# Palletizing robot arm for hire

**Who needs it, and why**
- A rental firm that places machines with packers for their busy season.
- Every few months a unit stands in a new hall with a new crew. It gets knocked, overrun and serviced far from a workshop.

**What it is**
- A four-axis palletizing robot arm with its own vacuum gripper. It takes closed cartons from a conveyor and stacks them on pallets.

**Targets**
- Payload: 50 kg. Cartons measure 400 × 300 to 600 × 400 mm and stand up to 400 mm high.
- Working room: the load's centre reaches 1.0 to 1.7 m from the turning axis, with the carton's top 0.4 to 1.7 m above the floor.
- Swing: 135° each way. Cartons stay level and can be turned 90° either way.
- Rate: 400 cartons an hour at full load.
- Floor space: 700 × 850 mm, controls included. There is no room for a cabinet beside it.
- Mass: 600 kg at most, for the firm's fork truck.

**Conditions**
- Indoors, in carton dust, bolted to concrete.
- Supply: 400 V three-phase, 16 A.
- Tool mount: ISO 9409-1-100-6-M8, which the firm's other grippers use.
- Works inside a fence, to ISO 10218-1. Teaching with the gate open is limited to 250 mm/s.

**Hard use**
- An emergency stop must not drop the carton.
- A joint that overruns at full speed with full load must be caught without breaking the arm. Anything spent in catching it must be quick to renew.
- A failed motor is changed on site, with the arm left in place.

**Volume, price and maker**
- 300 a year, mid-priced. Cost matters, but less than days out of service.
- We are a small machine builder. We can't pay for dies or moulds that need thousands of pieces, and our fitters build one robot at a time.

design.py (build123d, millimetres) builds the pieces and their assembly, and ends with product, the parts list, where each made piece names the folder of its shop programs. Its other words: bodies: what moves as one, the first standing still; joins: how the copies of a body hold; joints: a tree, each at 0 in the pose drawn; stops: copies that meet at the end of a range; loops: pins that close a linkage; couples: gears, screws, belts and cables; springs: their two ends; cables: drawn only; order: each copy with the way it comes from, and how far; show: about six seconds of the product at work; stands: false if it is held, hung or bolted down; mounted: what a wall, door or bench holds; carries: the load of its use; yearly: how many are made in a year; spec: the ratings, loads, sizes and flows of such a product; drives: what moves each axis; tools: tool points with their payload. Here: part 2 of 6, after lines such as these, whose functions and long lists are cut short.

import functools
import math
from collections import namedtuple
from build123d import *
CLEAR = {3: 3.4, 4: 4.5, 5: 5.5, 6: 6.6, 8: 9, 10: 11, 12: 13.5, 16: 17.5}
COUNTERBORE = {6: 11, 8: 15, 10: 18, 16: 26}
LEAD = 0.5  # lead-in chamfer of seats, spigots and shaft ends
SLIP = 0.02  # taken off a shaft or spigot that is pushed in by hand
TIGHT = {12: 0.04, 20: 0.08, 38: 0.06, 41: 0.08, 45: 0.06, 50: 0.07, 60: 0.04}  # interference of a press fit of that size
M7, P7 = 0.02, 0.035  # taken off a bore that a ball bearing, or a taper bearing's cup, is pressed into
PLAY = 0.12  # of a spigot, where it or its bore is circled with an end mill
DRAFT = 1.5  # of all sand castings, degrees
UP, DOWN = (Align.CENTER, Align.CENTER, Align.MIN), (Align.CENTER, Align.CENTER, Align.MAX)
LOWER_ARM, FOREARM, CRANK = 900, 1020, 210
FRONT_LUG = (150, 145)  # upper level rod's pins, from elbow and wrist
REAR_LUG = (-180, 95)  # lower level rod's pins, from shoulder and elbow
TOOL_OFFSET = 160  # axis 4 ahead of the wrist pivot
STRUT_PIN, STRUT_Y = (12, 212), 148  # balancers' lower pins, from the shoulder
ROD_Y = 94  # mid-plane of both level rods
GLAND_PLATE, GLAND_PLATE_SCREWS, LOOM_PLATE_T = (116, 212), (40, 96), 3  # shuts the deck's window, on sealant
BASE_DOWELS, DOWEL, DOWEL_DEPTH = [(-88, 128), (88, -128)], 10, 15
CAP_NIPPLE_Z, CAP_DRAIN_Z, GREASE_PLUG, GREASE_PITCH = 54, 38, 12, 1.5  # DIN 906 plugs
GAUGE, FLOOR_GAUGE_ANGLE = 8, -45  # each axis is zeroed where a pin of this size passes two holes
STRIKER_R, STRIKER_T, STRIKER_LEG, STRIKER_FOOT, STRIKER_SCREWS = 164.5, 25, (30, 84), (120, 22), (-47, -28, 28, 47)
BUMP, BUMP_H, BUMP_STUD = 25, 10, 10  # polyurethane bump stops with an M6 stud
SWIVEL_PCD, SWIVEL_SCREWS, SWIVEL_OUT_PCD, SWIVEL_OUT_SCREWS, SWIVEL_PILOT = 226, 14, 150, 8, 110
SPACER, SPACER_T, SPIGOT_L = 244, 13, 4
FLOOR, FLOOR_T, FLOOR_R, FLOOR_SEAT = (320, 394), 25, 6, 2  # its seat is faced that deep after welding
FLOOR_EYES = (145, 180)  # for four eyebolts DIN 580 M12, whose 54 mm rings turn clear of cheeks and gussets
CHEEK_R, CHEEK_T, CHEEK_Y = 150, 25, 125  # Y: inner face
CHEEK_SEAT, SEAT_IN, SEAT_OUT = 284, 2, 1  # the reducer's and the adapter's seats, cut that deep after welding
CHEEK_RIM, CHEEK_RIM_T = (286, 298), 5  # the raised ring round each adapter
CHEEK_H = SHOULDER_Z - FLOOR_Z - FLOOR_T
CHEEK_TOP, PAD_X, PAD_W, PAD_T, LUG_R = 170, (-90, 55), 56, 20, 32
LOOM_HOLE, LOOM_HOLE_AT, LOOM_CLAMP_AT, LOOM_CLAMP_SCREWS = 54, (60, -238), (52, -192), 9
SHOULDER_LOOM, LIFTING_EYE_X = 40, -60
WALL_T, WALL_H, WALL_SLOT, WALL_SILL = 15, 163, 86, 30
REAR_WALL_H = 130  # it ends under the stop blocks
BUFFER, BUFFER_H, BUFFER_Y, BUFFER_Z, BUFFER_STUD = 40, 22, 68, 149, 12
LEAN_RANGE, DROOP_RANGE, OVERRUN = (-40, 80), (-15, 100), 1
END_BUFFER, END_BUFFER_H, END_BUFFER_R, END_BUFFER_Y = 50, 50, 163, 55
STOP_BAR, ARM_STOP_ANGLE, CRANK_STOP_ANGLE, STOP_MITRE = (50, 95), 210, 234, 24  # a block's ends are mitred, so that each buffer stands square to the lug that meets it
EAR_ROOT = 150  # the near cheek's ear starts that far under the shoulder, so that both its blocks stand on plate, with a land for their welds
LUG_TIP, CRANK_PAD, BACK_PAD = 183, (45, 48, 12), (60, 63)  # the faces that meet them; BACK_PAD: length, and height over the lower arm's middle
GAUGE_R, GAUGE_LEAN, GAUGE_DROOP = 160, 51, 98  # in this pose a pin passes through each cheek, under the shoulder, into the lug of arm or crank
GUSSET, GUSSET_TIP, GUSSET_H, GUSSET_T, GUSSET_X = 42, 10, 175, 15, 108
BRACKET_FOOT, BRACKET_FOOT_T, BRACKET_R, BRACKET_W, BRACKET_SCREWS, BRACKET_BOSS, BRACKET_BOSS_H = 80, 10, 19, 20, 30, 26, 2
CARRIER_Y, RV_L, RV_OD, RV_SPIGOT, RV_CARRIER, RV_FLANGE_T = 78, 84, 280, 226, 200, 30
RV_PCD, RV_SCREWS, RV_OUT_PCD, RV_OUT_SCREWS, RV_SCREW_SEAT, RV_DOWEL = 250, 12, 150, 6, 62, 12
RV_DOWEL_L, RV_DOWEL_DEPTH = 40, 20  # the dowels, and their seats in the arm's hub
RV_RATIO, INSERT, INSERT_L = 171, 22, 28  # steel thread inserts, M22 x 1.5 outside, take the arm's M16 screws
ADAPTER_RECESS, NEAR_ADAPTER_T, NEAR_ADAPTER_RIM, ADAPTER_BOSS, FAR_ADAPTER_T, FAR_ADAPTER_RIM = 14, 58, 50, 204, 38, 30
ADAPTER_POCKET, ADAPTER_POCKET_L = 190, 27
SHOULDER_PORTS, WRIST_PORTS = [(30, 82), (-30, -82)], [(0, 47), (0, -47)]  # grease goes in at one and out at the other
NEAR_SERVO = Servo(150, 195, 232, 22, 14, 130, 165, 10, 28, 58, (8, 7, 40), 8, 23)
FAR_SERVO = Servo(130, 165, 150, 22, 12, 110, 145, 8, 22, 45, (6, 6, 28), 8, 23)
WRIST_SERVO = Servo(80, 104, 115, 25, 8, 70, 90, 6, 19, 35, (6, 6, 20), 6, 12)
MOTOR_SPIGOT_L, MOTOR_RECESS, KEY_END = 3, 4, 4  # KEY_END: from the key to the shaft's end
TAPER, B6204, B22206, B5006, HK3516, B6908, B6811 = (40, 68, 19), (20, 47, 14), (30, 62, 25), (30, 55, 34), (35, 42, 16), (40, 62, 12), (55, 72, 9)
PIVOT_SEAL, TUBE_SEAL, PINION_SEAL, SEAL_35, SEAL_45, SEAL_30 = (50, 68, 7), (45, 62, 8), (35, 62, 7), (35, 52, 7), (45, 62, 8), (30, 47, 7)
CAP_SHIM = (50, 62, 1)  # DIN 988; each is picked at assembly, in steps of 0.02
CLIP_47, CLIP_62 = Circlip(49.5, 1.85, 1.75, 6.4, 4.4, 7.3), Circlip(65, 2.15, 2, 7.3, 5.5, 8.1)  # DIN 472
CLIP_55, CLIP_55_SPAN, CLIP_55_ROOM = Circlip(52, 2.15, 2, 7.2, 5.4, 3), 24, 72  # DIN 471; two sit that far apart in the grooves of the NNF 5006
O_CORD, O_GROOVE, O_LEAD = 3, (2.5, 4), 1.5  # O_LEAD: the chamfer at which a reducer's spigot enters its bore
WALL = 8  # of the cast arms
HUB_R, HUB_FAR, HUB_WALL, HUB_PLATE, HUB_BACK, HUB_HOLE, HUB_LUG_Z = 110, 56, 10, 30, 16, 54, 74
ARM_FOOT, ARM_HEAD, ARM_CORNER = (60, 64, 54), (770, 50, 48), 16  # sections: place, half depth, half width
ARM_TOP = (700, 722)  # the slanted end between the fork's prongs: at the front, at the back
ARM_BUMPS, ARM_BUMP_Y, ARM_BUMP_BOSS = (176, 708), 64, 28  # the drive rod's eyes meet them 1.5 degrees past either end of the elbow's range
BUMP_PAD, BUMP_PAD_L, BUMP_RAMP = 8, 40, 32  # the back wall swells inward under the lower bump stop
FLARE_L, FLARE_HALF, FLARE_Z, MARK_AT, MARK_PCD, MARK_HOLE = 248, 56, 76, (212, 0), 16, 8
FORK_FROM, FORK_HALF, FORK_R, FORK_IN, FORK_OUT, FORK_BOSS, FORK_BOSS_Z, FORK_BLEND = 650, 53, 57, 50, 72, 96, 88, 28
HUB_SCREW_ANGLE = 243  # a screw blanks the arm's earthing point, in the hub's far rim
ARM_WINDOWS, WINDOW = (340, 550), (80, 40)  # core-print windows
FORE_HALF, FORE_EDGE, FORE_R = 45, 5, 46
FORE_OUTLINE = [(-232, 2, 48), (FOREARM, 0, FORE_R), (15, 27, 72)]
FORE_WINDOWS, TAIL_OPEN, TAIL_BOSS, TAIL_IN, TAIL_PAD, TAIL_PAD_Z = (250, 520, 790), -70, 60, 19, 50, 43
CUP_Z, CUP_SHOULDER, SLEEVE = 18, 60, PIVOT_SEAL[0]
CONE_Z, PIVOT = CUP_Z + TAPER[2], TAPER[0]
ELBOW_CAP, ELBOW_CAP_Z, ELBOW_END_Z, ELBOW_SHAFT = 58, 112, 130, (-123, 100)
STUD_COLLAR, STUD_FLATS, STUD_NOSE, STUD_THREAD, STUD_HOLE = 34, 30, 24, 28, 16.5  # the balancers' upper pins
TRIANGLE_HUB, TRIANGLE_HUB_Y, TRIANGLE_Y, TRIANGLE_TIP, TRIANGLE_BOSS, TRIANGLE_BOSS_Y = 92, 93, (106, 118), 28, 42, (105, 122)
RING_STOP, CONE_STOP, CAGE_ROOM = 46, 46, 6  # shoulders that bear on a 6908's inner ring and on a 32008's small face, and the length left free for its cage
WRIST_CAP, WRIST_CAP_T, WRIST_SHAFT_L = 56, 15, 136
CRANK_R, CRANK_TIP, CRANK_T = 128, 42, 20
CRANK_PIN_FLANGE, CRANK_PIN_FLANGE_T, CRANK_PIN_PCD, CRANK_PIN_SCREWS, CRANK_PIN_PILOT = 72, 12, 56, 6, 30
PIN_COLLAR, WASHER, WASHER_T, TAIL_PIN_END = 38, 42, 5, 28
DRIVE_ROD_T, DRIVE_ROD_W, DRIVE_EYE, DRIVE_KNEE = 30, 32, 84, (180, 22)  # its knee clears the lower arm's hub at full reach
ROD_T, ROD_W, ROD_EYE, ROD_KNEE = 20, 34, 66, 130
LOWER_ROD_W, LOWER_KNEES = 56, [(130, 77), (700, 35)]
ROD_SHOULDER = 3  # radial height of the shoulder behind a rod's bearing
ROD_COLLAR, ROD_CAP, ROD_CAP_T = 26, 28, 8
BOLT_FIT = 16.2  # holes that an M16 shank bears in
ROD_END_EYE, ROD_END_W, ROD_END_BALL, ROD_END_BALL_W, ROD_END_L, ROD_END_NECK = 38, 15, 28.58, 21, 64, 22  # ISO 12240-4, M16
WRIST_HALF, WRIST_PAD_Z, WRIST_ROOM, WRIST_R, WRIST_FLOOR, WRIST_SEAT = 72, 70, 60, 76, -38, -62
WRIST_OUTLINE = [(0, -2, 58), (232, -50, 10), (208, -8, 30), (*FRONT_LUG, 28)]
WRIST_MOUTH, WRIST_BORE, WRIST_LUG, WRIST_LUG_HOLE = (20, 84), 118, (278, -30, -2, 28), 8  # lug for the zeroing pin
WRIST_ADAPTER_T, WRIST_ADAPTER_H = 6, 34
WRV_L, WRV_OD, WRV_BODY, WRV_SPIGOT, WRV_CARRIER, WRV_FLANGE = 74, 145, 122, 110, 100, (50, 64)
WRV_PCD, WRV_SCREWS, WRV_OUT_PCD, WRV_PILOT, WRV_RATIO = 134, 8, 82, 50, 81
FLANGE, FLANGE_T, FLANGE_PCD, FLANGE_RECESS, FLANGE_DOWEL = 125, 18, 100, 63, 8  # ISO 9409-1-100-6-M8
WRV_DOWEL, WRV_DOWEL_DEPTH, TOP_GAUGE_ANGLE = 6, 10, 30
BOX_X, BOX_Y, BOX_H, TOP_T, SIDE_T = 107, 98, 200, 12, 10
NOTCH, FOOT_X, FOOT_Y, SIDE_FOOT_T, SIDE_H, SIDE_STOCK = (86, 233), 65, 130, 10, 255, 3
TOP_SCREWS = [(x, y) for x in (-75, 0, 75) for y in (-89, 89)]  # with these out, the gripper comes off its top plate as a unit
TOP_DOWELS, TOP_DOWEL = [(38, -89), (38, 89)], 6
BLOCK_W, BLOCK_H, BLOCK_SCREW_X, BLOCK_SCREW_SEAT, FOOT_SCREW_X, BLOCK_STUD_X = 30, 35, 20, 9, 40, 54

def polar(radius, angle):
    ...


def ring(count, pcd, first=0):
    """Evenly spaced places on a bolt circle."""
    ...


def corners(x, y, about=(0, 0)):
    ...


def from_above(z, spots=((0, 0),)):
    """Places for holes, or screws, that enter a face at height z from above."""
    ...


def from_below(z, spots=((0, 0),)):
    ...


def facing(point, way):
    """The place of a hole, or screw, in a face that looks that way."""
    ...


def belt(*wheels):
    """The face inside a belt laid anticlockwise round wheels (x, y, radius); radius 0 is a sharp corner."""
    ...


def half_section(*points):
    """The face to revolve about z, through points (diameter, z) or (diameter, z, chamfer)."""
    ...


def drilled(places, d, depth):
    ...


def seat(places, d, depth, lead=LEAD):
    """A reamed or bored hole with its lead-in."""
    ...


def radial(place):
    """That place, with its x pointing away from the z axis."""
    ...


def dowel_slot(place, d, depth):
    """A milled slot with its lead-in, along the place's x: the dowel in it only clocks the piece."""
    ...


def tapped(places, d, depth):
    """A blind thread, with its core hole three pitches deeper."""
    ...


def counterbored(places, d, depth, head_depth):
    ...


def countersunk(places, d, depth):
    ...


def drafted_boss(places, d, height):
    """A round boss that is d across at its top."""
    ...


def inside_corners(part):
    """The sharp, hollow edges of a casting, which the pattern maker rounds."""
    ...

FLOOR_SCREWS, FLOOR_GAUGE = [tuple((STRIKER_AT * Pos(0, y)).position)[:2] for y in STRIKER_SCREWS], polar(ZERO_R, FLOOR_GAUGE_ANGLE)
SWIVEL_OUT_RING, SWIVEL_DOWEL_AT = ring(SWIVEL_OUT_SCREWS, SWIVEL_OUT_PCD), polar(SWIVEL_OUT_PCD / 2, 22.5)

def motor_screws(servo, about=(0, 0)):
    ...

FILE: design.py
def make_turret_floor():
    with BuildPart() as floor:
        with BuildSketch():
            RectangleRounded(*FLOOR, FLOOR_R)
        extrude(amount=FLOOR_T)
        drilled(from_below(0), SPACER + 4, FLOOR_SEAT)
        seat(from_below(FLOOR_SEAT), SWIVEL_PILOT + PLAY, FLOOR_T)
        drilled(from_below(0, SWIVEL_OUT_RING), CLEAR[12], FLOOR_T)
        seat(from_below(FLOOR_SEAT, [SWIVEL_DOWEL_AT]), DOWEL, FLOOR_T)
        seat(from_below(0, [FLOOR_GAUGE]), GAUGE, FLOOR_T)
        drilled(from_below(0, corners(*FLOOR_EYES)), 12, FLOOR_T)  # tapped
        tapped(from_below(0, FLOOR_SCREWS), 12, 16)
    return floor.part


STRIKER_BUMPS = [facing((side * STRIKER_LEG[0] / 2, BUMP / 2 + 1 - STRIKER_LEG[1], 0), (side, 0, 0)) for side in (-1, 1)]


def make_striker():
    """It hangs from y = 0, under the floor."""
    with BuildPart() as striker:
        with BuildSketch() as outline:
            for size in (STRIKER_LEG, STRIKER_FOOT):
                Rectangle(*size, align=(Align.CENTER, Align.MAX))
            fillet(outline.vertices().group_by(Axis.Y)[1].sort_by(Axis.X)[1:3], 4)
        extrude(amount=STRIKER_T / 2, both=True)
        drilled([facing((x, 0, 0), (0, 1, 0)) for x in STRIKER_SCREWS], CLEAR[12], STRIKER_FOOT[1])
        drilled(STRIKER_BUMPS[1:], 6, STRIKER_LEG[0])  # tapped
    return striker.part


RV_RING, RV_OUT_RING, RV_DOWELS = ring(RV_SCREWS, RV_PCD, 15), ring(RV_OUT_SCREWS, RV_OUT_PCD, 30), ring(2, RV_OUT_PCD)
CLAMP_SCREWS = [(LOOM_CLAMP_AT[0] + side * LOOM_CLAMP_SCREWS, LOOM_CLAMP_AT[1]) for side in (-1, 1)]


STOP_SEAT = (Rot(0, 0, STOP_MITRE) * Pos(END_BUFFER_R, -END_BUFFER_H)).position  # a buffer's foot, from the shoulder, with its block on +x
STOP_SEATS = {side: facing((0, side * STOP_SEAT.Y, CHEEK_Y - END_BUFFER_Y), (*polar(1, side * (90 + STOP_MITRE)), 0)) for side in (-1, 1)}
ARM_STOP, CRANK_STOP = (Rot(0, 0, angle) * Pos(STOP_SEAT.X, 0) for angle in (ARM_STOP_ANGLE, CRANK_STOP_ANGLE))
BACK_STOP = Rot(0, 0, 90 - LEAN_RANGE[0] + OVERRUN) * Pos(0, BACK_PAD[1]) * Rot(0, 0, STOP_MITRE) * Pos(STOP_SEAT.X, 0)


def cheek_outline(far):
    with BuildSketch() as outline:
        add(belt((0, 0, CHEEK_R), (PAD_X[1] - 10, CHEEK_TOP, 0), (PAD_X[0] + 6, CHEEK_TOP, 0), (-1, 0, CHEEK_R - 1), (-CHEEK_R, -CHEEK_H, 0), (CHEEK_R, -CHEEK_H, 0)))
        if far:  # carries the lower level rod
            add(belt((*REAR_LUG, LUG_R), (-CHEEK_R, -60, 0), (0, 0, 0), (PAD_X[0] + 6, CHEEK_TOP, 0)))
        else:  # carries both stops of the lower arm
            add(belt((BACK_STOP.position.X, BACK_STOP.position.Y, STOP_BAR[0] + 2), (-CHEEK_R, -EAR_ROOT, 0), (0, 0, 0), (*polar(CHEEK_R - 2, 120), 0)))
        with Locations(LOOM_HOLE_AT):
            Circle(LOOM_HOLE / 2, mode=Mode.SUBTRACT)
    return outline.sketch


def make_cheek(far):
    """z = 0 is the inner face; the near cheek rises from it, the far one hangs below it."""
    inside, outside = (from_above, from_below) if far else (from_below, from_above)
    hand = -1 if far else 1
    thick = hand * CHEEK_T
    with BuildPart() as cheek:
        extrude(cheek_outline(far), thick, dir=(0, 0, 1))
        drilled(inside(0), CHEEK_SEAT, SEAT_IN)
        drilled(outside(thick), CHEEK_SEAT, SEAT_OUT)
        seat(inside(hand * SEAT_IN), RV_SPIGOT + PLAY, CHEEK_T, O_LEAD)  # the reducer comes from inside
        seat(outside(thick - hand * SEAT_OUT), RV_SPIGOT + PLAY, CHEEK_T)
        seat(outside(thick, [(0, -GAUGE_R)]), GAUGE, CHEEK_T)
        drilled(inside(0, RV_RING), CLEAR[10], CHEEK_T)
        drilled(outside(thick, CLAMP_SCREWS), 6, CHEEK_T)  # tapped
        if far:
            seat(outside(thick, [REAR_LUG]), B6204[0], CHEEK_T)
    return cheek.part


def make_near_cheek():
    return make_cheek(False)


def make_far_cheek():
    return make_cheek(True)


def make_cheek_rim():
    return make_ring(*CHEEK_RIM, CHEEK_RIM_T)


def make_stop_block():
    """It stands on a cheek's inner face, z = 0, and takes a buffer on either mitred end."""
    half, slope = STOP_BAR[0] / 2, math.tan(math.radians(STOP_MITRE))
    with BuildPart() as block:
        with BuildSketch():
            Polygon(*[(x, side * (STOP_SEAT.Y + x * slope)) for x, side in corners(half, 1)], align=None)
        extrude(amount=STOP_BAR[1])
        tapped(STOP_SEATS.values(), 10, BUFFER_STUD + 2.5)
    return block.part


def wall_outline(height):
    with BuildSketch() as outline:
        Rectangle(2 * CHEEK_Y, height, align=(Align.CENTER, Align.MIN))
        with Locations((0, WALL_SILL)):
            Rectangle(WALL_SLOT, height, align=(Align.CENTER, Align.MIN), mode=Mode.SUBTRACT)
        fillet(outline.vertices().group_by(Axis.Y)[1], 8)
    return outline.sketch


def make_turret_wall():
    with BuildPart() as wall:
        extrude(wall_outline(WALL_H), -WALL_T)
        drilled(from_above(0, [(-BUFFER_Y, BUFFER_Z), (BUFFER_Y, BUFFER_Z)]), 8, WALL_T)  # tapped, for its buffers
    return wall.part


def make_rear_wall():
    with BuildPart() as wall:
        extrude(wall_outline(REAR_WALL_H), -WALL_T)
    return wall.part


def make_gusset():
    with BuildPart() as gusset:
        with BuildSketch():
            Polygon((0, 0), (GUSSET, 0), (GUSSET, GUSSET_TIP), (GUSSET_TIP, GUSSET_H), (0, GUSSET_H), align=None)
        extrude(amount=GUSSET_T / 2, both=True)
    return gusset.part


BRACKET_Y = STRUT_Y + ROD_END_BALL_W / 2 + BRACKET_BOSS_H + BRACKET_W / 2
BRACKET_RISE = STRUT_PIN[1] - CHEEK_TOP - PAD_T
PAD_SCREWS = [(STRUT_PIN[0] + side * BRACKET_SCREWS, BRACKET_Y - CHEEK_Y) for side in (-1, 1)]
LIFTING_EYE = (LIFTING_EYE_X, CHEEK_T / 2)  # to lift the turret alone; a screw closes this thread when the robot stands


def make_cheek_pad():
    """All its holes go right through, so that it serves both sides."""
    with BuildPart() as pad:
        with BuildSketch():
            with Locations((sum(PAD_X) / 2, PAD_W / 2)):
                RectangleRounded(PAD_X[1] - PAD_X[0], PAD_W, 3)
        extrude(amount=PAD_T / 2, both=True)
        drilled(from_above(PAD_T / 2, [*PAD_SCREWS, LIFTING_EYE]), 10, PAD_T)  # tapped
    return pad.part


def bracket_outline():
    with BuildSketch() as outline:
        add(belt((0, 0, BRACKET_R), (-BRACKET_R, -BRACKET_RISE, 0), (BRACKET_R, -BRACKET_RISE, 0)))
        with Locations((0, -BRACKET_RISE)):
            Rectangle(BRACKET_FOOT, BRACKET_FOOT_T, align=(Align.CENTER, Align.MIN))
        fillet([v for v in outline.vertices() if abs(abs(v.X) - BRACKET_R) < 0.1 and v.Y < -1], 3)
    return outline.sketch


def make_strut_bracket():
    with BuildPart() as bracket:
        extrude(bracket_outline(), BRACKET_W / 2, both=True)
        with Locations((0, 0, -BRACKET_W / 2)):  # keeps the rod end's neck clear
            Cylinder(BRACKET_BOSS / 2, BRACKET_BOSS_H, align=DOWN)
        seat(from_above(BRACKET_W / 2), BOLT_FIT, BRACKET_W + BRACKET_BOSS_H)
        drilled([facing((x, -BRACKET_RISE, 0), (0, -1, 0)) for x in (-BRACKET_SCREWS, BRACKET_SCREWS)], CLEAR[10], BRACKET_FOOT_T)
    return bracket.part


def make_loom_clamp():
    """Keeps the grommet in the cheek's cable hole."""
    with BuildPart() as clamp:
        with BuildSketch():
            with Locations((0, -8)):
                RectangleRounded(2 * LOOM_CLAMP_SCREWS + 18, 34, 3)
        extrude(amount=LOOM_PLATE_T)
        drilled(from_above(LOOM_PLATE_T, [(-LOOM_CLAMP_SCREWS, 0), (LOOM_CLAMP_SCREWS, 0)]), CLEAR[6], LOOM_PLATE_T)
    return clamp.part


def motor_bores(servo, seal, top):
    """The inside of an adapter, from the motor's face down to the shoulder of the input gear's lip seal."""
    floor = top - MOTOR_RECESS
    return [(servo.spigot, top, LEAD), (servo.spigot, floor), (seal[1], floor, LEAD), (seal[1], floor - seal[2] - 2), (seal[0] + 4, floor - seal[2] - 2)]


def make_near_adapter():
    servo, top = NEAR_SERVO, NEAR_ADAPTER_T
    with BuildPart() as adapter:
        revolve(half_section((RV_SPIGOT, 0, 1), (RV_OD, 0, 1.5), (RV_OD, NEAR_ADAPTER_RIM, 1), (ADAPTER_BOSS, NEAR_ADAPTER_RIM), (ADAPTER_BOSS, top, 1), *motor_bores(servo, SEAL_45, top),
                             (SEAL_45[0] + 4, ADAPTER_POCKET_L), (ADAPTER_POCKET, ADAPTER_POCKET_L), (ADAPTER_POCKET, ADAPTER_RECESS), (RV_SPIGOT, ADAPTER_RECESS)), Axis.Z)
        drilled(from_above(NEAR_ADAPTER_RIM, RV_RING), CLEAR[10], NEAR_ADAPTER_RIM)
        tapped(from_above(top, motor_screws(servo)), servo.screw, 19)
        drilled(from_above(top, SHOULDER_PORTS), GREASE_PLUG, top - ADAPTER_POCKET_L)  # tapped
    return adapter.part


def make_far_adapter():
    servo, top = FAR_SERVO, FAR_ADAPTER_T
    with BuildPart() as adapter:
        revolve(half_section((RV_SPIGOT, 0, 1), (RV_OD, 0, 1.5), (RV_OD, FAR_ADAPTER_RIM, 1), (ADAPTER_BOSS, FAR_ADAPTER_RIM), (ADAPTER_BOSS, top, 1), *motor_bores(servo, SEAL_35, top),
                             (SEAL_35[0] + 4, ADAPTER_RECESS), (RV_SPIGOT, ADAPTER_RECESS)), Axis.Z)
        drilled(from_above(FAR_ADAPTER_RIM, RV_RING), CLEAR[10], FAR_ADAPTER_RIM)
        tapped(from_above(top, motor_screws(servo)), servo.screw, 15)
        drilled(from_above(top, SHOULDER_PORTS), GREASE_PLUG, top - ADAPTER_RECESS)  # tapped
    return adapter.part


# ================================================================ lower arm, crank and rods
def arm_section(place, depth, width, inset=0):
    """A rounded box whose front and back lean in from the parting."""
    depth, width = depth - inset, width - inset
    lean = depth - width * math.tan(math.radians(DRAFT))
    with BuildSketch(Plane.YZ.offset(place)) as section:
        Polygon((depth, 0), (lean, width), (-lean, width), (-depth, 0), (-lean, -width), (lean, -width), align=None)
        fillet([v for v in section.vertices() if abs(v.Y) > 1], ARM_CORNER - inset)
    return section.sketch


def hollow_section(place, pad=0):
    """The lower arm's hollow at that place, where the back wall is thicker by pad."""
    share = (place - ARM_FOOT[0]) / (ARM_HEAD[0] - ARM_FOOT[0])
    depth, width = (foot + share * (head - foot) for foot, head in zip(ARM_FOOT[1:], ARM_HEAD[1:]))
    return Pos(0, -pad / 2) * arm_section(place, depth - pad / 2, width, WALL)


def arm_end(back=0):
    """The plane of the slanted end between the prongs, or one that far behind it."""
    return Plane(origin=(sum(ARM_TOP) / 2, 0, 0), z_dir=(2 * ARM_HEAD[1], ARM_TOP[0] - ARM_TOP[1], 0)).offset(-back)


def fork_gap(beyond=10):
    """The room between the prongs, out to that far beyond their outline."""
    half, tip = FORK_R + beyond, LOWER_ARM + FORK_R + beyond
    slant = (ARM_TOP[1] - ARM_TOP[0]) / 2 * half / ARM_HEAD[1]
    with BuildPart() as gap:
        with BuildSketch():
            Polygon((sum(ARM_TOP) / 2 - slant, -half), (tip, -half), (tip, half), (sum(ARM_TOP) / 2 + slant, half), align=None)
        extrude(amount=FORK_IN, both=True, taper=DRAFT)
    return gap.part


def stop_lug(stop, angle, pad=0):
    """The lug that meets that stop's lower buffer, with a pad that thick, when its link stands at that angle above forward."""
    return Rot(0, 0, stop + STOP_MITRE - angle) * Pos(0, pad) * belt((LUG_TIP - 3, 3, 3), (LUG_TIP - 10, 16, 8), (60, 62, 0), (60, 0, 0))


ARM_LUG, CRANK_LUG, CRANK_NOTCH = 90 - LEAN_RANGE[1] - OVERRUN, 180 - DROOP_RANGE[1] - OVERRUN, 180 - DROOP_RANGE[0] + OVERRUN
ARM_GAUGE, CRANK_GAUGE = polar(GAUGE_R, 180 + GAUGE_LEAN), polar(GAUGE_R, 90 + GAUGE_DROOP)
ARM_BUMP_PLACES = [facing((x, ARM_BUMP_Y, 0), (0, 1, 0)) for x in ARM_BUMPS]
HUB_SLOT, CRANK_SLOT = (radial(from_above(z, RV_DOWELS)[1]) for z in (CARRIER_Y, CRANK_T))
HUB_SCREW = Rot(0, 0, HUB_SCREW_ANGLE) * facing((HUB_R - 1, 0, HUB_BACK / 2 - HUB_FAR), (1, 0, 0))


@functools.cache
def lower_arm_body():
    """The outside as cast, parted at z = 0, with the fork still filled."""
    prong = belt((LOWER_ARM, 0, FORK_R), (FORK_FROM + 8, FORK_HALF - 8, 8), (FORK_FROM + 8, 8 - FORK_HALF, 8))
    with BuildPart() as fork:
        extrude(prong, FORK_OUT, both=True, taper=DRAFT)
        fillet(fork.edges().group_by(Axis.Z)[0] + fork.edges().group_by(Axis.Z)[-1], 4)
        drafted_boss(from_above(FORK_OUT - 1, [(LOWER_ARM, 0)]) + from_below(1 - FORK_OUT, [(LOWER_ARM, 0)]), FORK_BOSS, FORK_BOSS_Z - FORK_OUT + 1)
    with BuildPart() as flare:
        extrude(belt((30, FLARE_HALF - 8, 8), (30, 8 - FLARE_HALF, 8), (FLARE_L - 8, 8 - FLARE_HALF, 8), (FLARE_L - 8, FLARE_HALF - 8, 8)), FLARE_Z, taper=DRAFT)
        fillet(flare.edges().group_by(Axis.Z)[-1], 4)
    with BuildPart() as body:
        loft([arm_section(*ARM_FOOT), arm_section(*ARM_HEAD)], ruled=True)
        with BuildSketch() as hub:
            Circle(HUB_R)
        extrude(hub.sketch, CARRIER_Y, taper=DRAFT)
        extrude(hub.sketch, -HUB_FAR, taper=DRAFT)
        add([flare.part, fork.part])
        fillet(inside_corners(body.part), 2)
        loft([arm_section(FORK_FROM - FORK_BLEND, FORK_HALF - 2, ARM_HEAD[2] - 2), arm_section(FORK_FROM + 7, FORK_HALF - 2, FORK_OUT - 1)], ruled=True)
        extrude(stop_lug(ARM_STOP_ANGLE, ARM_LUG), HUB_LUG_Z, taper=DRAFT)
        with BuildSketch():  # meets the back stop's buffer
            with Locations((END_BUFFER_R, BACK_PAD[1])):
                RectangleRounded(BACK_PAD[0], 2 * WALL, 4, align=(Align.CENTER, Align.MAX))
        extrude(amount=HUB_LUG_Z, taper=DRAFT)
        with Locations(*ARM_BUMP_PLACES):
            Cylinder(ARM_BUMP_BOSS / 2, 2 * WALL, align=DOWN)
    return body.part


@functools.cache
def lower_arm_room(reach=0):
    """The hollow, with its openings run out by reach."""
    start, end = ARM_BUMPS[0] - BUMP_PAD_L / 2, ARM_BUMPS[0] + BUMP_PAD_L / 2
    sections = [(ARM_FOOT[0], 0), (start - BUMP_RAMP, 0), (start, BUMP_PAD), (end, BUMP_PAD), (end + BUMP_RAMP, 0), (ARM_HEAD[0], 0)]
    with BuildPart() as room:
        loft([hollow_section(*section) for section in sections], ruled=True)
        loft([arm_section(FORK_FROM - FORK_BLEND + WALL, FORK_HALF - 5, ARM_HEAD[2] - 2, WALL), arm_section(FORK_FROM + WALL + 5, FORK_HALF - 5, FORK_OUT - 5, WALL)], ruled=True)
        with Locations((FORK_FROM + WALL + 4, 0, 0)):
            Box(ARM_HEAD[0] - FORK_FROM, 2 * (FORK_HALF - WALL - 4), 2 * (FORK_OUT - 12), align=(Align.MIN, Align.CENTER, Align.CENTER))
        split(bisect_by=arm_end(WALL), keep=Keep.BOTTOM)
        with BuildPart() as hub:
            with Locations((0, 0, HUB_BACK - HUB_FAR)):
                Cylinder(HUB_R - HUB_WALL - 2, CARRIER_Y - HUB_PLATE + HUB_FAR - HUB_BACK, align=UP)
            fillet(hub.edges().filter_by(GeomType.CIRCLE), 8)
        with BuildPart() as flare:
            with Locations((HUB_R + 6, 0, 0)):
                Box(FLARE_L - HUB_R - 16, 2 * (FLARE_HALF - 12), FLARE_Z - 10, align=(Align.MIN, Align.CENTER, Align.MIN))
            fillet(flare.edges(), 6)
        with Locations((0, 0, -HUB_FAR - reach)):
            Cylinder(HUB_HOLE / 2, HUB_FAR + CARRIER_Y + 2 * reach, align=UP)
        with BuildSketch(Plane.XZ):
            with Locations(*[(x, 0) for x in ARM_WINDOWS]):
                SlotOverall(*WINDOW)
        extrude(amount=-(ARM_FOOT[1] + reach))
    return room.part


MARKS = [(MARK_AT[0] + x, MARK_AT[1] + y) for x, y in ring(3, MARK_PCD, 200)]


def make_lower_arm():
    elbow = [(LOWER_ARM, 0)]
    with BuildPart() as arm:
        add(lower_arm_body())
        add([lower_arm_room(), fork_gap()], mode=Mode.SUBTRACT)
        drilled(from_above(CARRIER_Y, RV_OUT_RING), INSERT, HUB_PLATE)  # tapped
        seat(from_above(CARRIER_Y, RV_DOWELS[:1]), RV_DOWEL, RV_DOWEL_DEPTH)
        dowel_slot(HUB_SLOT, RV_DOWEL, RV_DOWEL_DEPTH)
        seat(from_above(HUB_LUG_Z, [ARM_GAUGE]), GAUGE, 20)
        tapped(ARM_BUMP_PLACES[:1], 6, BUMP_STUD + 1)
        drilled(ARM_BUMP_PLACES[1:], 6, 3 * WALL)  # tapped
        tapped([HUB_SCREW], 5, 9)
        seat(from_above(FORK_BOSS_Z, elbow) + from_below(-FORK_BOSS_Z, elbow), SLEEVE, FORK_BOSS_Z)
        drilled(from_above(FLARE_Z, MARKS), MARK_HOLE, 2 * WALL)  # for a dial gauge's foot
    return arm.part


CRANK_PIN_RING = [(CRANK + x, y) for x, y in ring(CRANK_PIN_SCREWS, CRANK_PIN_PCD, 30)]


def make_crank():
    with BuildPart() as crank:
        with BuildSketch() as outline:
            add(belt((0, 0, CRANK_R), (CRANK, 0, CRANK_TIP)))
            with Locations(Rot(0, 0, CRANK_STOP_ANGLE - STOP_MITRE - CRANK_NOTCH) * Pos(0, -CRANK_PAD[2])):  # the pad in this notch meets the other buffer when the forearm is raised
                Rectangle(2 * CRANK, CRANK, align=(Align.MIN, Align.MIN), mode=Mode.SUBTRACT)
            Circle(CRANK_R)
            add(stop_lug(CRANK_STOP_ANGLE, CRANK_LUG, CRANK_PAD[2]))
            fillet([v for v in outline.vertices() if abs(math.hypot(v.X, v.Y) - CRANK_R) < 0.01 and abs(v.X) > CRANK_R / 2], 8)
        extrude(amount=CRANK_T)
        seat(from_above(CRANK_T, [CRANK_GAUGE]), GAUGE, CRANK_T)
        seat(from_above(CRANK_T, [(CRANK, 0)]), CRANK_PIN_PILOT, CRANK_T)
        seat(from_above(CRANK_T, RV_DOWELS[:1]), RV_DOWEL, CRANK_T)
        dowel_slot(CRANK_SLOT, RV_DOWEL, CRANK_T)
        drilled(from_above(CRANK_T, RV_OUT_RING), 16, CRANK_T)  # tapped
        drilled(from_above(CRANK_T, CRANK_PIN_RING), 8, CRANK_T)  # tapped
    return crank.part


def make_crank_pad():
    """Welded across the crank's edge, to meet the whole of a buffer's face."""
    with BuildPart() as pad:
        Box(*CRANK_PAD, align=DOWN)
    return pad.part

CRANK_FACE = CARRIER_Y - CRANK_T  # from the arm's mid-plane to the crank's inner face


def make_crank_pin():
    collar, pilot = CRANK_FACE - B5006[2] / 2, CRANK_PIN_PILOT - SLIP
    end = collar + B5006[2] - LEAD
    with BuildPart() as pin:
        revolve(half_section((0, -10), (pilot, -10, LEAD), (pilot, 0), (CRANK_PIN_FLANGE, 0, LEAD), (CRANK_PIN_FLANGE, CRANK_PIN_FLANGE_T, LEAD), (PIN_COLLAR + 3, CRANK_PIN_FLANGE_T), (PIN_COLLAR, CRANK_PIN_FLANGE_T + 3),
                             (PIN_COLLAR, collar), (B5006[0], collar), (B5006[0], end, LEAD), (0, end)), Axis.Z)
        tapped(from_above(end), 10, 22)
        drilled(from_above(CRANK_PIN_FLANGE_T, ring(CRANK_PIN_SCREWS, CRANK_PIN_PCD, 30)), CLEAR[8], CRANK_PIN_FLANGE_T)
    return pin.part


def make_pin_washer():
    with BuildPart() as washer:
        revolve(half_section((CLEAR[10], 0), (WASHER, 0, LEAD), (WASHER, WASHER_T, 1), (CLEAR[10], WASHER_T)), Axis.Z)
    return washer.part


def make_tail_pin():
    """z = 0 is the forearm's mid-plane."""
    half, journal = B22206[2] / 2, B22206[0] - SLIP / 2
    with BuildPart() as pin:
        revolve(half_section((CLEAR[10], -TAIL_PIN_END), (journal, -TAIL_PIN_END, LEAD), (journal, half), (PIN_COLLAR - SLIP, half, LEAD), (PIN_COLLAR - SLIP, TAIL_PAD_Z, LEAD), (CLEAR[10], TAIL_PAD_Z)), Axis.Z)
    return pin.part


def make_tail_bush():
    """Pressed into the tail's far wall; the tail pin's screw draws pin and bearing against it."""
    face, top, bore, seat_d = B22206[2] / 2, TAIL_PAD_Z + WASHER_T, B22206[0] + SLIP, PIN_COLLAR + TIGHT[PIN_COLLAR]
    with BuildPart() as bush:
        revolve(half_section((bore, face, LEAD), (seat_d, face, LEAD), (seat_d, TAIL_PAD_Z), (WASHER, TAIL_PAD_Z), (WASHER, top, 1), (0, top), (0, TAIL_PIN_END + 1), (bore, TAIL_PIN_END + 1)), Axis.Z)
        drilled(from_above(top), 10, top - face)  # tapped
    return bush.part


def rod_outline(length, eye, width, knees):
    wheels = [(0, 0, eye / 2), *[(*knee, width / 2) for knee in knees], (length, 0, eye / 2)]
    with BuildSketch() as outline:
        add([belt(*pair) for pair in zip(wheels, wheels[1:])])
    return outline.sketch


def bearing_eyes(eyes, thick, bearing, clip):
    """In a flat link, z = 0 in its middle: each eye takes a bearing from above, between a shoulder and a circlip."""
    seat(from_above(thick / 2, eyes), bearing[1], (thick + bearing[2]) / 2 + bearing_sink(thick, bearing))
    drilled(from_above(thick / 2, eyes), bearing[1] - 2 * ROD_SHOULDER, thick)
    drilled(from_above(bearing[2] / 2 - bearing_sink(thick, bearing) + clip.slot, eyes), clip.groove, clip.slot)


def bearing_sink(thick, bearing):
    """How far a rod's bearing lies below the rod's middle, to leave a lip above the circlip."""
    return 1 if thick - bearing[2] < 8 else 0


TOOLING_HOLES, LOWER_TOOLING = [(DRIVE_EYE - 20, 8), (LOWER_ARM - DRIVE_EYE + 20, 0)], [(50, 30), (LOWER_ARM - 58, 10)]  # to screw the steel rods down for boring and hang them for painting


def make_drive_rod():
    """The two-row cylindrical roller bearing at the crank keeps it from rolling; the spherical one in the tail takes up what the pins are out of line."""
    sink = bearing_sink(DRIVE_ROD_T, B22206)
    with BuildPart() as rod:
        extrude(rod_outline(LOWER_ARM, DRIVE_EYE, DRIVE_ROD_W, [DRIVE_KNEE, (LOWER_ARM - ROD_KNEE, 4)]), DRIVE_ROD_T / 2, both=True)
        bearing_eyes([(LOWER_ARM, 0)], DRIVE_ROD_T, B22206, CLIP_62)
        for side, enter in ((1, from_above), (-1, from_below)):
            drilled(enter(side * DRIVE_ROD_T / 2), CLIP_55_ROOM, (DRIVE_ROD_T - CLIP_55_SPAN) / 2 + side * sink)
            seat(enter(side * CLIP_55_SPAN / 2 - sink), B5006[1] - M7, CLIP_55_SPAN)
        drilled(from_above(DRIVE_ROD_T / 2, TOOLING_HOLES), CLEAR[8], DRIVE_ROD_T)
    return rod.part


def make_lower_rod():
    with BuildPart() as rod:
        extrude(rod_outline(LOWER_ARM, ROD_EYE, LOWER_ROD_W, LOWER_KNEES), ROD_T / 2, both=True)
        bearing_eyes([(0, 0), (LOWER_ARM, 0)], ROD_T, B6204, CLIP_47)
        drilled(from_above(ROD_T / 2, LOWER_TOOLING), CLEAR[8], ROD_T)
    return rod.part


def make_upper_rod():
    with BuildPart() as rod:
        extrude(rod_outline(FOREARM, ROD_EYE, ROD_W, [(ROD_KNEE, 0), (FOREARM - ROD_KNEE, 0)]), ROD_T / 2, both=True)
        bearing_eyes([(0, 0), (FOREARM, 0)], ROD_T, B6204, CLIP_47)
    return rod.part


ROD_BEARING_Y = ROD_Y + bearing_sink(ROD_T, B6204) + B6204[2] / 2  # the bearings' far face
Pin = namedtuple("Pin", "collar seat")
TRIANGLE_PIN = Pin(TRIANGLE_BOSS_Y[0] - ROD_BEARING_Y, TRIANGLE_BOSS_Y[1] - TRIANGLE_BOSS_Y[0])
TURRET_PIN = Pin(CHEEK_Y - ROD_BEARING_Y, CHEEK_T)
WRIST_PIN = Pin(ROD_BEARING_Y - B6204[2] - WRIST_PAD_Z, 2 * WRIST_PAD_Z)


def make_rod_pin(size):
    """The journal rises from z = 0; collar and seat lie below. Both ends stop short, so that the caps clamp."""
    d, top, bottom = B6204[0], B6204[2] - LEAD, LEAD - size.collar - size.seat
    with BuildPart() as pin:
        revolve(half_section((0, bottom), (d - SLIP, bottom, LEAD), (d - SLIP, -size.collar), (ROD_COLLAR, -size.collar), (ROD_COLLAR, 0), (d, 0), (d, top, LEAD), (0, top)), Axis.Z)
        if top - bottom < 45:
            drilled(from_above(top), 8, top - bottom)  # tapped through
        else:
            tapped(from_above(top) + from_below(bottom), 8, 15)
    return pin.part


def make_triangle_pin():
    return make_rod_pin(TRIANGLE_PIN)


def make_turret_pin():
    return make_rod_pin(TURRET_PIN)


def make_wrist_pin():
    return make_rod_pin(WRIST_PIN)


def make_pin_cap():
    with BuildPart() as cap:
        revolve(half_section((0, 0), (ROD_CAP, 0, LEAD), (ROD_CAP, ROD_CAP_T, 1), (0, ROD_CAP_T)), Axis.Z)
        countersunk(from_above(ROD_CAP_T), 8, ROD_CAP_T)
    return cap.part


# ================================================================ elbow, forearm and wrist
TRIANGLE_LUGS = [FRONT_LUG, REAR_LUG]
TRIANGLE_TOOLING, FORE_TOOLING, WRIST_TOOLING = [(-70, 40), (65, 55)], [(51, 0), (FOREARM - 51, 0)], [(65, 25), (150, 0)]  # to screw these castings down for boring
TRIANGLE_SHOULDER = TRIANGLE_BOSS_Y[1] - TRIANGLE_HUB_Y - 2 * B6908[2]


def triangle_casting(stock=0):
    """z = 0 is the plate's far face and the parting; the hub rises toward the fork."""
    thick = TRIANGLE_Y[1] - TRIANGLE_Y[0]
    with BuildPart() as triangle:
        with BuildSketch():
            add(belt((0, 0, TRIANGLE_HUB / 2 + 4), (*FRONT_LUG, TRIANGLE_TIP), (*REAR_LUG, TRIANGLE_TIP)))
            add(belt((10, 66, 8), (75, 114, 8), (-85, 88, 8)), mode=Mode.SUBTRACT)  # window
        extrude(amount=thick, taper=DRAFT)
        drafted_boss(from_above(thick), TRIANGLE_HUB, TRIANGLE_Y[0] - TRIANGLE_HUB_Y + stock)
        drafted_boss(from_below(0), TRIANGLE_HUB, TRIANGLE_BOSS_Y[1] - TRIANGLE_Y[1] + stock)
        drafted_boss(from_below(0, TRIANGLE_LUGS), TRIANGLE_BOSS, TRIANGLE_BOSS_Y[1] - TRIANGLE_Y[1] + stock)
        fillet(inside_corners(triangle.part), 2.5)
        drafted_boss(from_above(thick, TRIANGLE_LUGS), TRIANGLE_BOSS, TRIANGLE_Y[0] - TRIANGLE_BOSS_Y[0] + stock)
    return triangle.part


def make_triangle():
    back, hub, boss = (TRIANGLE_Y[1] - y for y in (TRIANGLE_BOSS_Y[1], TRIANGLE_HUB_Y, TRIANGLE_BOSS_Y[0]))
    with BuildPart() as triangle:
        add(triangle_casting())
        seat(from_above(hub) + from_below(back), B6908[1] - M7, B6908[2])
        drilled(from_above(hub), B6908[1] - 2 * ROD_SHOULDER, hub - back)
        seat(from_above(boss, TRIANGLE_LUGS), B6204[0], boss - back)
        drilled(from_above(hub, TRIANGLE_TOOLING), CLEAR[6], hub - back)
    return triangle.part


FORE_PIVOTS, TAIL_AT = [(0, 0), (FOREARM, 0)], [(-CRANK, 0)]


@functools.cache
def forearm_body():
    """The outside as cast, parted at z = 0."""
    with BuildPart() as body:
        extrude(belt(*FORE_OUTLINE), FORE_HALF, both=True, taper=DRAFT)
        fillet(body.edges().group_by(Axis.Z)[0] + body.edges().group_by(Axis.Z)[-1], FORE_EDGE)
    return body.part


@functools.cache
def forearm_room(reach=0):
    """The hollow, open under the tail for the drive rod; its openings run out by reach."""
    half, (tail_x, tail_y, tail_r) = FORE_HALF - WALL, FORE_OUTLINE[0]
    with BuildPart() as room:
        with BuildSketch() as plan:
            add(belt(*[(x, y, r - WALL - 1) for x, y, r in FORE_OUTLINE]))
            with Locations((TAIL_OPEN, tail_y + 25)):
                Rectangle(TAIL_OPEN - tail_x + tail_r + 5 + reach, 2 * tail_r + reach, align=(Align.MAX, Align.MAX))
            with Locations((0, -5), (FOREARM, 0)):  # bearing bosses, which merge with the walls
                RectangleRounded(2 * FORE_R, 2 * FORE_R + 10, 30, mode=Mode.SUBTRACT)
        extrude(amount=half, both=True)
        fillet(room.edges().group_by(Axis.Z)[0] + room.edges().group_by(Axis.Z)[-1], 3)
        with Locations(*from_above(TAIL_IN, TAIL_AT), *from_below(-TAIL_IN, TAIL_AT)):
            Cone(TAIL_BOSS / 2, TAIL_BOSS / 2 + 4, half - TAIL_IN, align=UP, mode=Mode.SUBTRACT)
        with BuildSketch(Plane.XZ):
            with Locations(*[(x, 0) for x in FORE_WINDOWS]):
                SlotOverall(*WINDOW)
        extrude(amount=FORE_R + 2 + reach)
    return room.part


def make_forearm():
    with BuildPart() as arm:
        add(forearm_body())
        add(forearm_room(), mode=Mode.SUBTRACT)
        seat(from_above(FORE_HALF, FORE_PIVOTS) + from_below(-FORE_HALF, FORE_PIVOTS), TAPER[1] - P7, FORE_HALF - CUP_Z)
        drilled(from_above(FORE_HALF, FORE_PIVOTS), CUP_SHOULDER, 2 * FORE_HALF)
        drilled(from_above(FORE_HALF, FORE_TOOLING), CLEAR[6], 2 * FORE_HALF)
        drilled(from_above(FORE_HALF, TAIL_AT) + from_below(-FORE_HALF, TAIL_AT), TAIL_PAD, FORE_HALF - TAIL_PAD_Z)  # spot faces
        seat(from_above(TAIL_PAD_Z, TAIL_AT) + from_below(-TAIL_PAD_Z, TAIL_AT), PIN_COLLAR, TAIL_PAD_Z)
    return arm.part


EYE_Z = STRUT_Y - ROD_END_BALL_W / 2  # inner face of the balancers' balls
SLEEVE_BORE = PIVOT + 0.04  # a cap's press fit closes it to 0.01 over the shaft


def pivot_shaft(low, high, thread):
    with BuildPart() as shaft:
        revolve(half_section((0, low), (PIVOT, low, 1), (PIVOT, high, 1), (0, high)), Axis.Z)
        tapped(from_above(high) + from_below(low), thread, 2 * thread + 5)
    return shaft.part


def make_elbow_shaft():
    return pivot_shaft(*ELBOW_SHAFT, 16)


def make_wrist_shaft():
    return pivot_shaft(-WRIST_SHAFT_L / 2, WRIST_SHAFT_L / 2, 10)


def make_cone_spacer():
    """Its band centres it in the forearm, clear of both cages. Its length is picked, in steps of 0.02, to preload the taper roller pair by 0.03."""
    bore, band, length = PIVOT + 0.1, CUP_SHOULDER - 1, 2 * CUP_Z
    with BuildPart() as spacer:
        revolve(half_section((bore, 0, 0.3), (CONE_STOP, 0), (CONE_STOP, CAGE_ROOM), (band, CAGE_ROOM, 1), (band, length - CAGE_ROOM, 1), (CONE_STOP, length - CAGE_ROOM), (CONE_STOP, length), (bore, length, 0.3)), Axis.Z)
    return spacer.part


def make_triangle_spacer():
    """Its band centres it in the triangle."""
    bore, band, length = PIVOT + 0.1, B6908[1] - 2 * ROD_SHOULDER - 1, TRIANGLE_SHOULDER
    with BuildPart() as spacer:
        revolve(half_section((bore, 0, LEAD), (RING_STOP, 0), (RING_STOP, 1), (band, 1), (band, length - 1), (RING_STOP, length - 1), (RING_STOP, length), (bore, length, LEAD)), Axis.Z)
    return spacer.part


# The caps are pressed into the fork's walls until they bear on the cones: 28 MPa in the seat, against 5 from the peak load, so the axle can't creep or knock.
# A shim under each flange, picked to fill what is left, centres the forearm between the walls.
# While a cap is pressed, forked wedges fill the gaps on both sides of the forearm and an anvil backs the opposite boss, so that neither wall bends.
ELBOW_FLANGE_Z, WRIST_FLANGE_Z = FORK_BOSS_Z + CAP_SHIM[2], WRIST_PAD_Z + CAP_SHIM[2]


def cap_barrel(flange_z):
    """From the cone outward: the seal's land, which passes the fork's bore freely, then the press seat."""
    land, seat_d = SLEEVE - SLIP, SLEEVE + TIGHT[SLEEVE]
    return [(SLEEVE_BORE, CONE_Z, LEAD), (land, CONE_Z, 1), (land, FORK_IN - 2), (seat_d, FORK_IN), (seat_d, flange_z)]


def make_elbow_cap():
    """Reaches through the near prong to the bearing's cone."""
    floor = ELBOW_SHAFT[1] + 2
    with BuildPart() as cap:
        revolve(half_section(*cap_barrel(ELBOW_FLANGE_Z), (ELBOW_CAP, ELBOW_FLANGE_Z), (ELBOW_CAP, ELBOW_CAP_Z, 2),
                             (STUD_HOLE, ELBOW_CAP_Z), (STUD_HOLE, floor), (SLEEVE_BORE, floor)), Axis.Z)
    return cap.part


def make_elbow_sleeve():
    with BuildPart() as sleeve:
        revolve(half_section(*cap_barrel(ELBOW_FLANGE_Z), (ELBOW_CAP, ELBOW_FLANGE_Z), (ELBOW_CAP, TRIANGLE_HUB_Y - 1), (RING_STOP, TRIANGLE_HUB_Y - 1),
                             (RING_STOP, TRIANGLE_HUB_Y), (SLEEVE_BORE, TRIANGLE_HUB_Y, LEAD)), Axis.Z)
    return sleeve.part


def make_elbow_end_cap():
    face, floor = TRIANGLE_BOSS_Y[1], 1 - ELBOW_SHAFT[0]
    with BuildPart() as cap:
        revolve(half_section((SLEEVE_BORE, face, LEAD), (RING_STOP + 1, face), (RING_STOP + 1, ELBOW_END_Z, 1), (STUD_HOLE, ELBOW_END_Z), (STUD_HOLE, floor), (SLEEVE_BORE, floor)), Axis.Z)
    return cap.part


ElbowStud = namedtuple("ElbowStud", "seat shaft_end flats")
NEAR_STUD, FAR_STUD = ElbowStud(ELBOW_CAP_Z, ELBOW_SHAFT[1], 10), ElbowStud(ELBOW_END_Z, -ELBOW_SHAFT[0], 5)


def make_elbow_stud(size):
    """Its collar clamps the elbow's bearings, at 150 N m; the balancer's ball sits on its journal, under a cap of its own."""
    tip, collar, end = size.shaft_end - STUD_THREAD, size.seat + size.flats, EYE_Z + ROD_END_BALL_W - LEAD
    with BuildPart() as stud:
        revolve(half_section((0, tip), (16, tip, 1.5), (16, size.seat), (STUD_COLLAR, size.seat), (STUD_COLLAR, collar), (STUD_NOSE, EYE_Z), (16 - SLIP, EYE_Z), (16 - SLIP, end, LEAD), (0, end)), Axis.Z)
        tapped(from_above(end), 8, 15)
        with Locations(*from_above(size.seat, [(0, way * (STUD_FLATS + 4) / 2) for way in (-1, 1)])):
            Box(STUD_COLLAR, 4, EYE_Z - size.seat, align=UP, mode=Mode.SUBTRACT)
    return stud.part


def make_near_elbow_stud():
    return make_elbow_stud(NEAR_STUD)


def make_far_elbow_stud():
    return make_elbow_stud(FAR_STUD)


WRIST_CAP_Z, WRIST_CAP_SEAT = WRIST_PAD_Z + WRIST_CAP_T, WRIST_PAD_Z + 6


def make_wrist_cap():
    floor = WRIST_SHAFT_L / 2 + 1
    with BuildPart() as cap:
        revolve(half_section(*cap_barrel(WRIST_FLANGE_Z), (WRIST_CAP, WRIST_FLANGE_Z), (WRIST_CAP, WRIST_CAP_Z - 5), (WRIST_CAP - 14, WRIST_CAP_Z),
                             (COUNTERBORE[10], WRIST_CAP_Z), (COUNTERBORE[10], WRIST_CAP_SEAT), (CLEAR[10], WRIST_CAP_SEAT), (CLEAR[10], floor), (SLEEVE_BORE, floor)), Axis.Z)
    return cap.part


WRV_RING, WRV_OUT_RING, WRV_DOWEL_AT = ring(WRV_SCREWS, WRV_PCD, 22.5), ring(6, WRV_OUT_PCD, 15), polar(WRV_OUT_PCD / 2, 45)
FLANGE_RING, FLANGE_DOWEL_AT = ring(6, FLANGE_PCD, 30), polar(FLANGE_PCD / 2, 0)
FLANGE_SLOT = radial(Pos(*WRV_DOWEL_AT, FLANGE_T))
WRIST_LUG_AT = WRIST_LUG[0] - 14


def under_wrist(spots, height=WRIST_SEAT):
    """Places round axis 4, looking down."""
    return [facing((TOOL_OFFSET + x, height, -y), (0, -1, 0)) for x, y in spots]


@functools.cache
def wrist_body():
    """The outside as cast, parted at z = 0: a triangle from the side, round about axis 4 from above."""
    tip, low, high, width = WRIST_LUG
    with BuildPart() as body:
        extrude(belt(*WRIST_OUTLINE), WRIST_HALF, both=True, taper=DRAFT)
        fillet(body.edges().group_by(Axis.Z)[0] + body.edges().group_by(Axis.Z)[-1], 3)
        with BuildSketch(Plane.XZ):
            with Locations((TOOL_OFFSET, 0)):
                Circle(WRIST_R)
                Rectangle(2 * TOOL_OFFSET, 2 * WRIST_R + 10, align=(Align.MAX, Align.CENTER))
        extrude(amount=200, both=True, mode=Mode.INTERSECT)
        extrude(belt((tip - 4, low + 4, 4), (tip - 4, high - 4, 4), (tip - 50, high - 4, 4), (tip - 50, low + 4, 4)), width / 2, both=True, taper=DRAFT)
        with Locations(*under_wrist([(0, 0)])):
            Cylinder(WRIST_HALF - 0.5, 8, align=DOWN)
        fillet([edge for edge in inside_corners(body.part) if edge.center().Y > WRIST_LUG[1] - 1], 3)
    return body.part


@functools.cache
def wrist_room(reach=10):
    """The hollow for the forearm's end and the motor, run out by reach beyond the walls."""
    rear, top, bottom = -WRIST_OUTLINE[0][2] - reach, FRONT_LUG[1] + WRIST_OUTLINE[-1][2] + reach, WRIST_SEAT - reach
    with BuildPart() as room:
        with BuildSketch(Plane.XZ.offset(-WRIST_FLOOR)):
            with Locations((TOOL_OFFSET, 0)):
                Circle(WRIST_ROOM + 4)
                Rectangle(TOOL_OFFSET - rear, 2 * WRIST_ROOM + 8, align=(Align.MAX, Align.CENTER))
            Rectangle(1000, 2 * WRIST_ROOM, mode=Mode.INTERSECT)
        extrude(amount=WRIST_FLOOR - top)
        fillet(room.edges().group_by(Axis.Y)[0], 3)
        with Locations((rear, bottom, 0)):
            Box(TOOL_OFFSET - WRIST_R - 2 - rear, top - bottom, 2 * WRIST_ROOM, align=(Align.MIN, Align.MIN, Align.CENTER))
        with Locations((TOOL_OFFSET, WRIST_MOUTH[0], 0)):
            Box(WRIST_R + reach, top - WRIST_MOUTH[0], WRIST_MOUTH[1], align=(Align.MIN, Align.MIN, Align.CENTER))
        for spot, d in (((0, 0), SLEEVE + 28), (FRONT_LUG, ROD_CAP + 12)):  # bosses inside the walls
            with Locations(*from_above(FORK_IN, [spot]), *from_below(-FORK_IN, [spot])):
                Cone(d / 2, d / 2 + 4, WRIST_ROOM - FORK_IN, align=UP, mode=Mode.SUBTRACT)
    return room.part


def make_wrist_body():
    with BuildPart() as wrist:
        add(wrist_body())
        add(wrist_room(), mode=Mode.SUBTRACT)
        for spot, d in (((0, 0), CAP_SHIM[1] + 2), (FRONT_LUG, ROD_CAP + 2)):  # spot faces
            drilled(from_above(WRIST_HALF, [spot]) + from_below(-WRIST_HALF, [spot]), d, WRIST_HALF - WRIST_PAD_Z)
        seat(from_above(WRIST_PAD_Z) + from_below(-WRIST_PAD_Z), SLEEVE, WRIST_PAD_Z)
        seat(from_above(WRIST_PAD_Z, [FRONT_LUG]) + from_below(-WRIST_PAD_Z, [FRONT_LUG]), B6204[0], WRIST_PAD_Z)
        seat(under_wrist([(0, 0)]), WRIST_BORE + PLAY, WRIST_FLOOR - WRIST_SEAT + 3)
        tapped(under_wrist(WRV_RING), 6, 17)
        drilled(from_above(WRIST_HALF, WRIST_TOOLING), CLEAR[6], 2 * WRIST_HALF)
        drilled([facing((WRIST_LUG_AT, WRIST_LUG[1] - 1, 0), (0, -1, 0))], WRIST_LUG_HOLE, WRIST_LUG[2] - WRIST_LUG[1] + 2)
    return wrist.part


def make_wrist_adapter():
    servo, top, spigot, recess = WRIST_SERVO, WRIST_ADAPTER_H, WRIST_BORE - SLIP, WRV_L - WRV_FLANGE[1] + 1
    with BuildPart() as adapter:
        revolve(half_section((WRV_SPIGOT, 0, 1), (WRV_OD, 0, LEAD), (WRV_OD, WRIST_ADAPTER_T, LEAD), (spigot, WRIST_ADAPTER_T), (spigot, top, 1), *motor_bores(servo, SEAL_30, top),
                             (SEAL_30[0] + 4, recess), (WRV_SPIGOT, recess)), Axis.Z)
        drilled(from_above(WRIST_ADAPTER_T, WRV_RING), CLEAR[6], WRIST_ADAPTER_T)
        tapped(from_above(top, motor_screws(servo)), servo.screw, 14)
        drilled(from_above(top, WRIST_PORTS), GREASE_PLUG, top - recess)  # tapped
    return adapter.part


def make_tool_flange():
    """ISO 9409-1-100-6-M8 on its lower face, z = 0."""
    pilot = WRV_PILOT - SLIP
    with BuildPart() as flange:
        revolve(half_section((FLANGE_RECESS, 0, LEAD), (FLANGE, 0, 1), (FLANGE, FLANGE_T, 1), (pilot, FLANGE_T), (pilot, FLANGE_T + SPIGOT_L, LEAD), (30, FLANGE_T + SPIGOT_L), (30, 6), (FLANGE_RECESS, 6)), Axis.Z)
        counterbored(from_below(0, WRV_OUT_RING), 8, FLANGE_T, 9)
        drilled(from_below(0, FLANGE_RING), 8, FLANGE_T)  # tapped
        seat(from_below(0, [FLANGE_DOWEL_AT]), FLANGE_DOWEL, 10)
        dowel_slot(FLANGE_SLOT, WRV_DOWEL, WRV_DOWEL_DEPTH)
    return flange.part


# ================================================================ gripper
def make_gripper_top():
    with BuildPart() as top:
        Box(2 * BOX_X, 2 * BOX_Y, TOP_T, align=DOWN)
        Cylinder((FLANGE_RECESS - PLAY) / 2, SPIGOT_L, align=UP)
        chamfer(top.edges().group_by(Axis.Z)[-1], LEAD)
        drilled(from_above(0, FLANGE_RING + TOP_SCREWS), CLEAR[8], TOP_T)
        seat(from_above(0, [FLANGE_DOWEL_AT]), FLANGE_DOWEL, TOP_T)
        seat(from_above(0, TOP_DOWELS), TOP_DOWEL, TOP_T)
        seat(from_above(0, [polar(WRIST_LUG_AT - TOOL_OFFSET, TOP_GAUGE_ANGLE)]), GAUGE, TOP_T)  # for the zeroing pin in the wrist's lug
    return top.part


SIDE_IN, BLOCK_Y = BOX_Y - SIDE_T, FOOT_Y - BLOCK_W / 2
FOOT_FLAT, FOOT_FLAT_Z = (30, 16), SIDE_T + 6
FOOT_FLATS = [(x, SIDE_FOOT_T - SIDE_H + FOOT_FLAT[1] / 2) for x in (-FOOT_SCREW_X, FOOT_SCREW_X)]


def side_outline():
    half = [(FOOT_X, -SIDE_H - SIDE_STOCK), (FOOT_X, -NOTCH[1]), (NOTCH[0], -BOX_H), (BOX_X, -BOX_H), (BOX_X, SIDE_STOCK - TOP_T)]
    with BuildSketch() as outline:
        Polygon(*half, *[(-x, y) for x, y in half[::-1]], align=None)
        fillet([v for v in outline.vertices() if -SIDE_H < v.Y < -TOP_T and abs(v.X) < BOX_X], 12)
    return outline.sketch
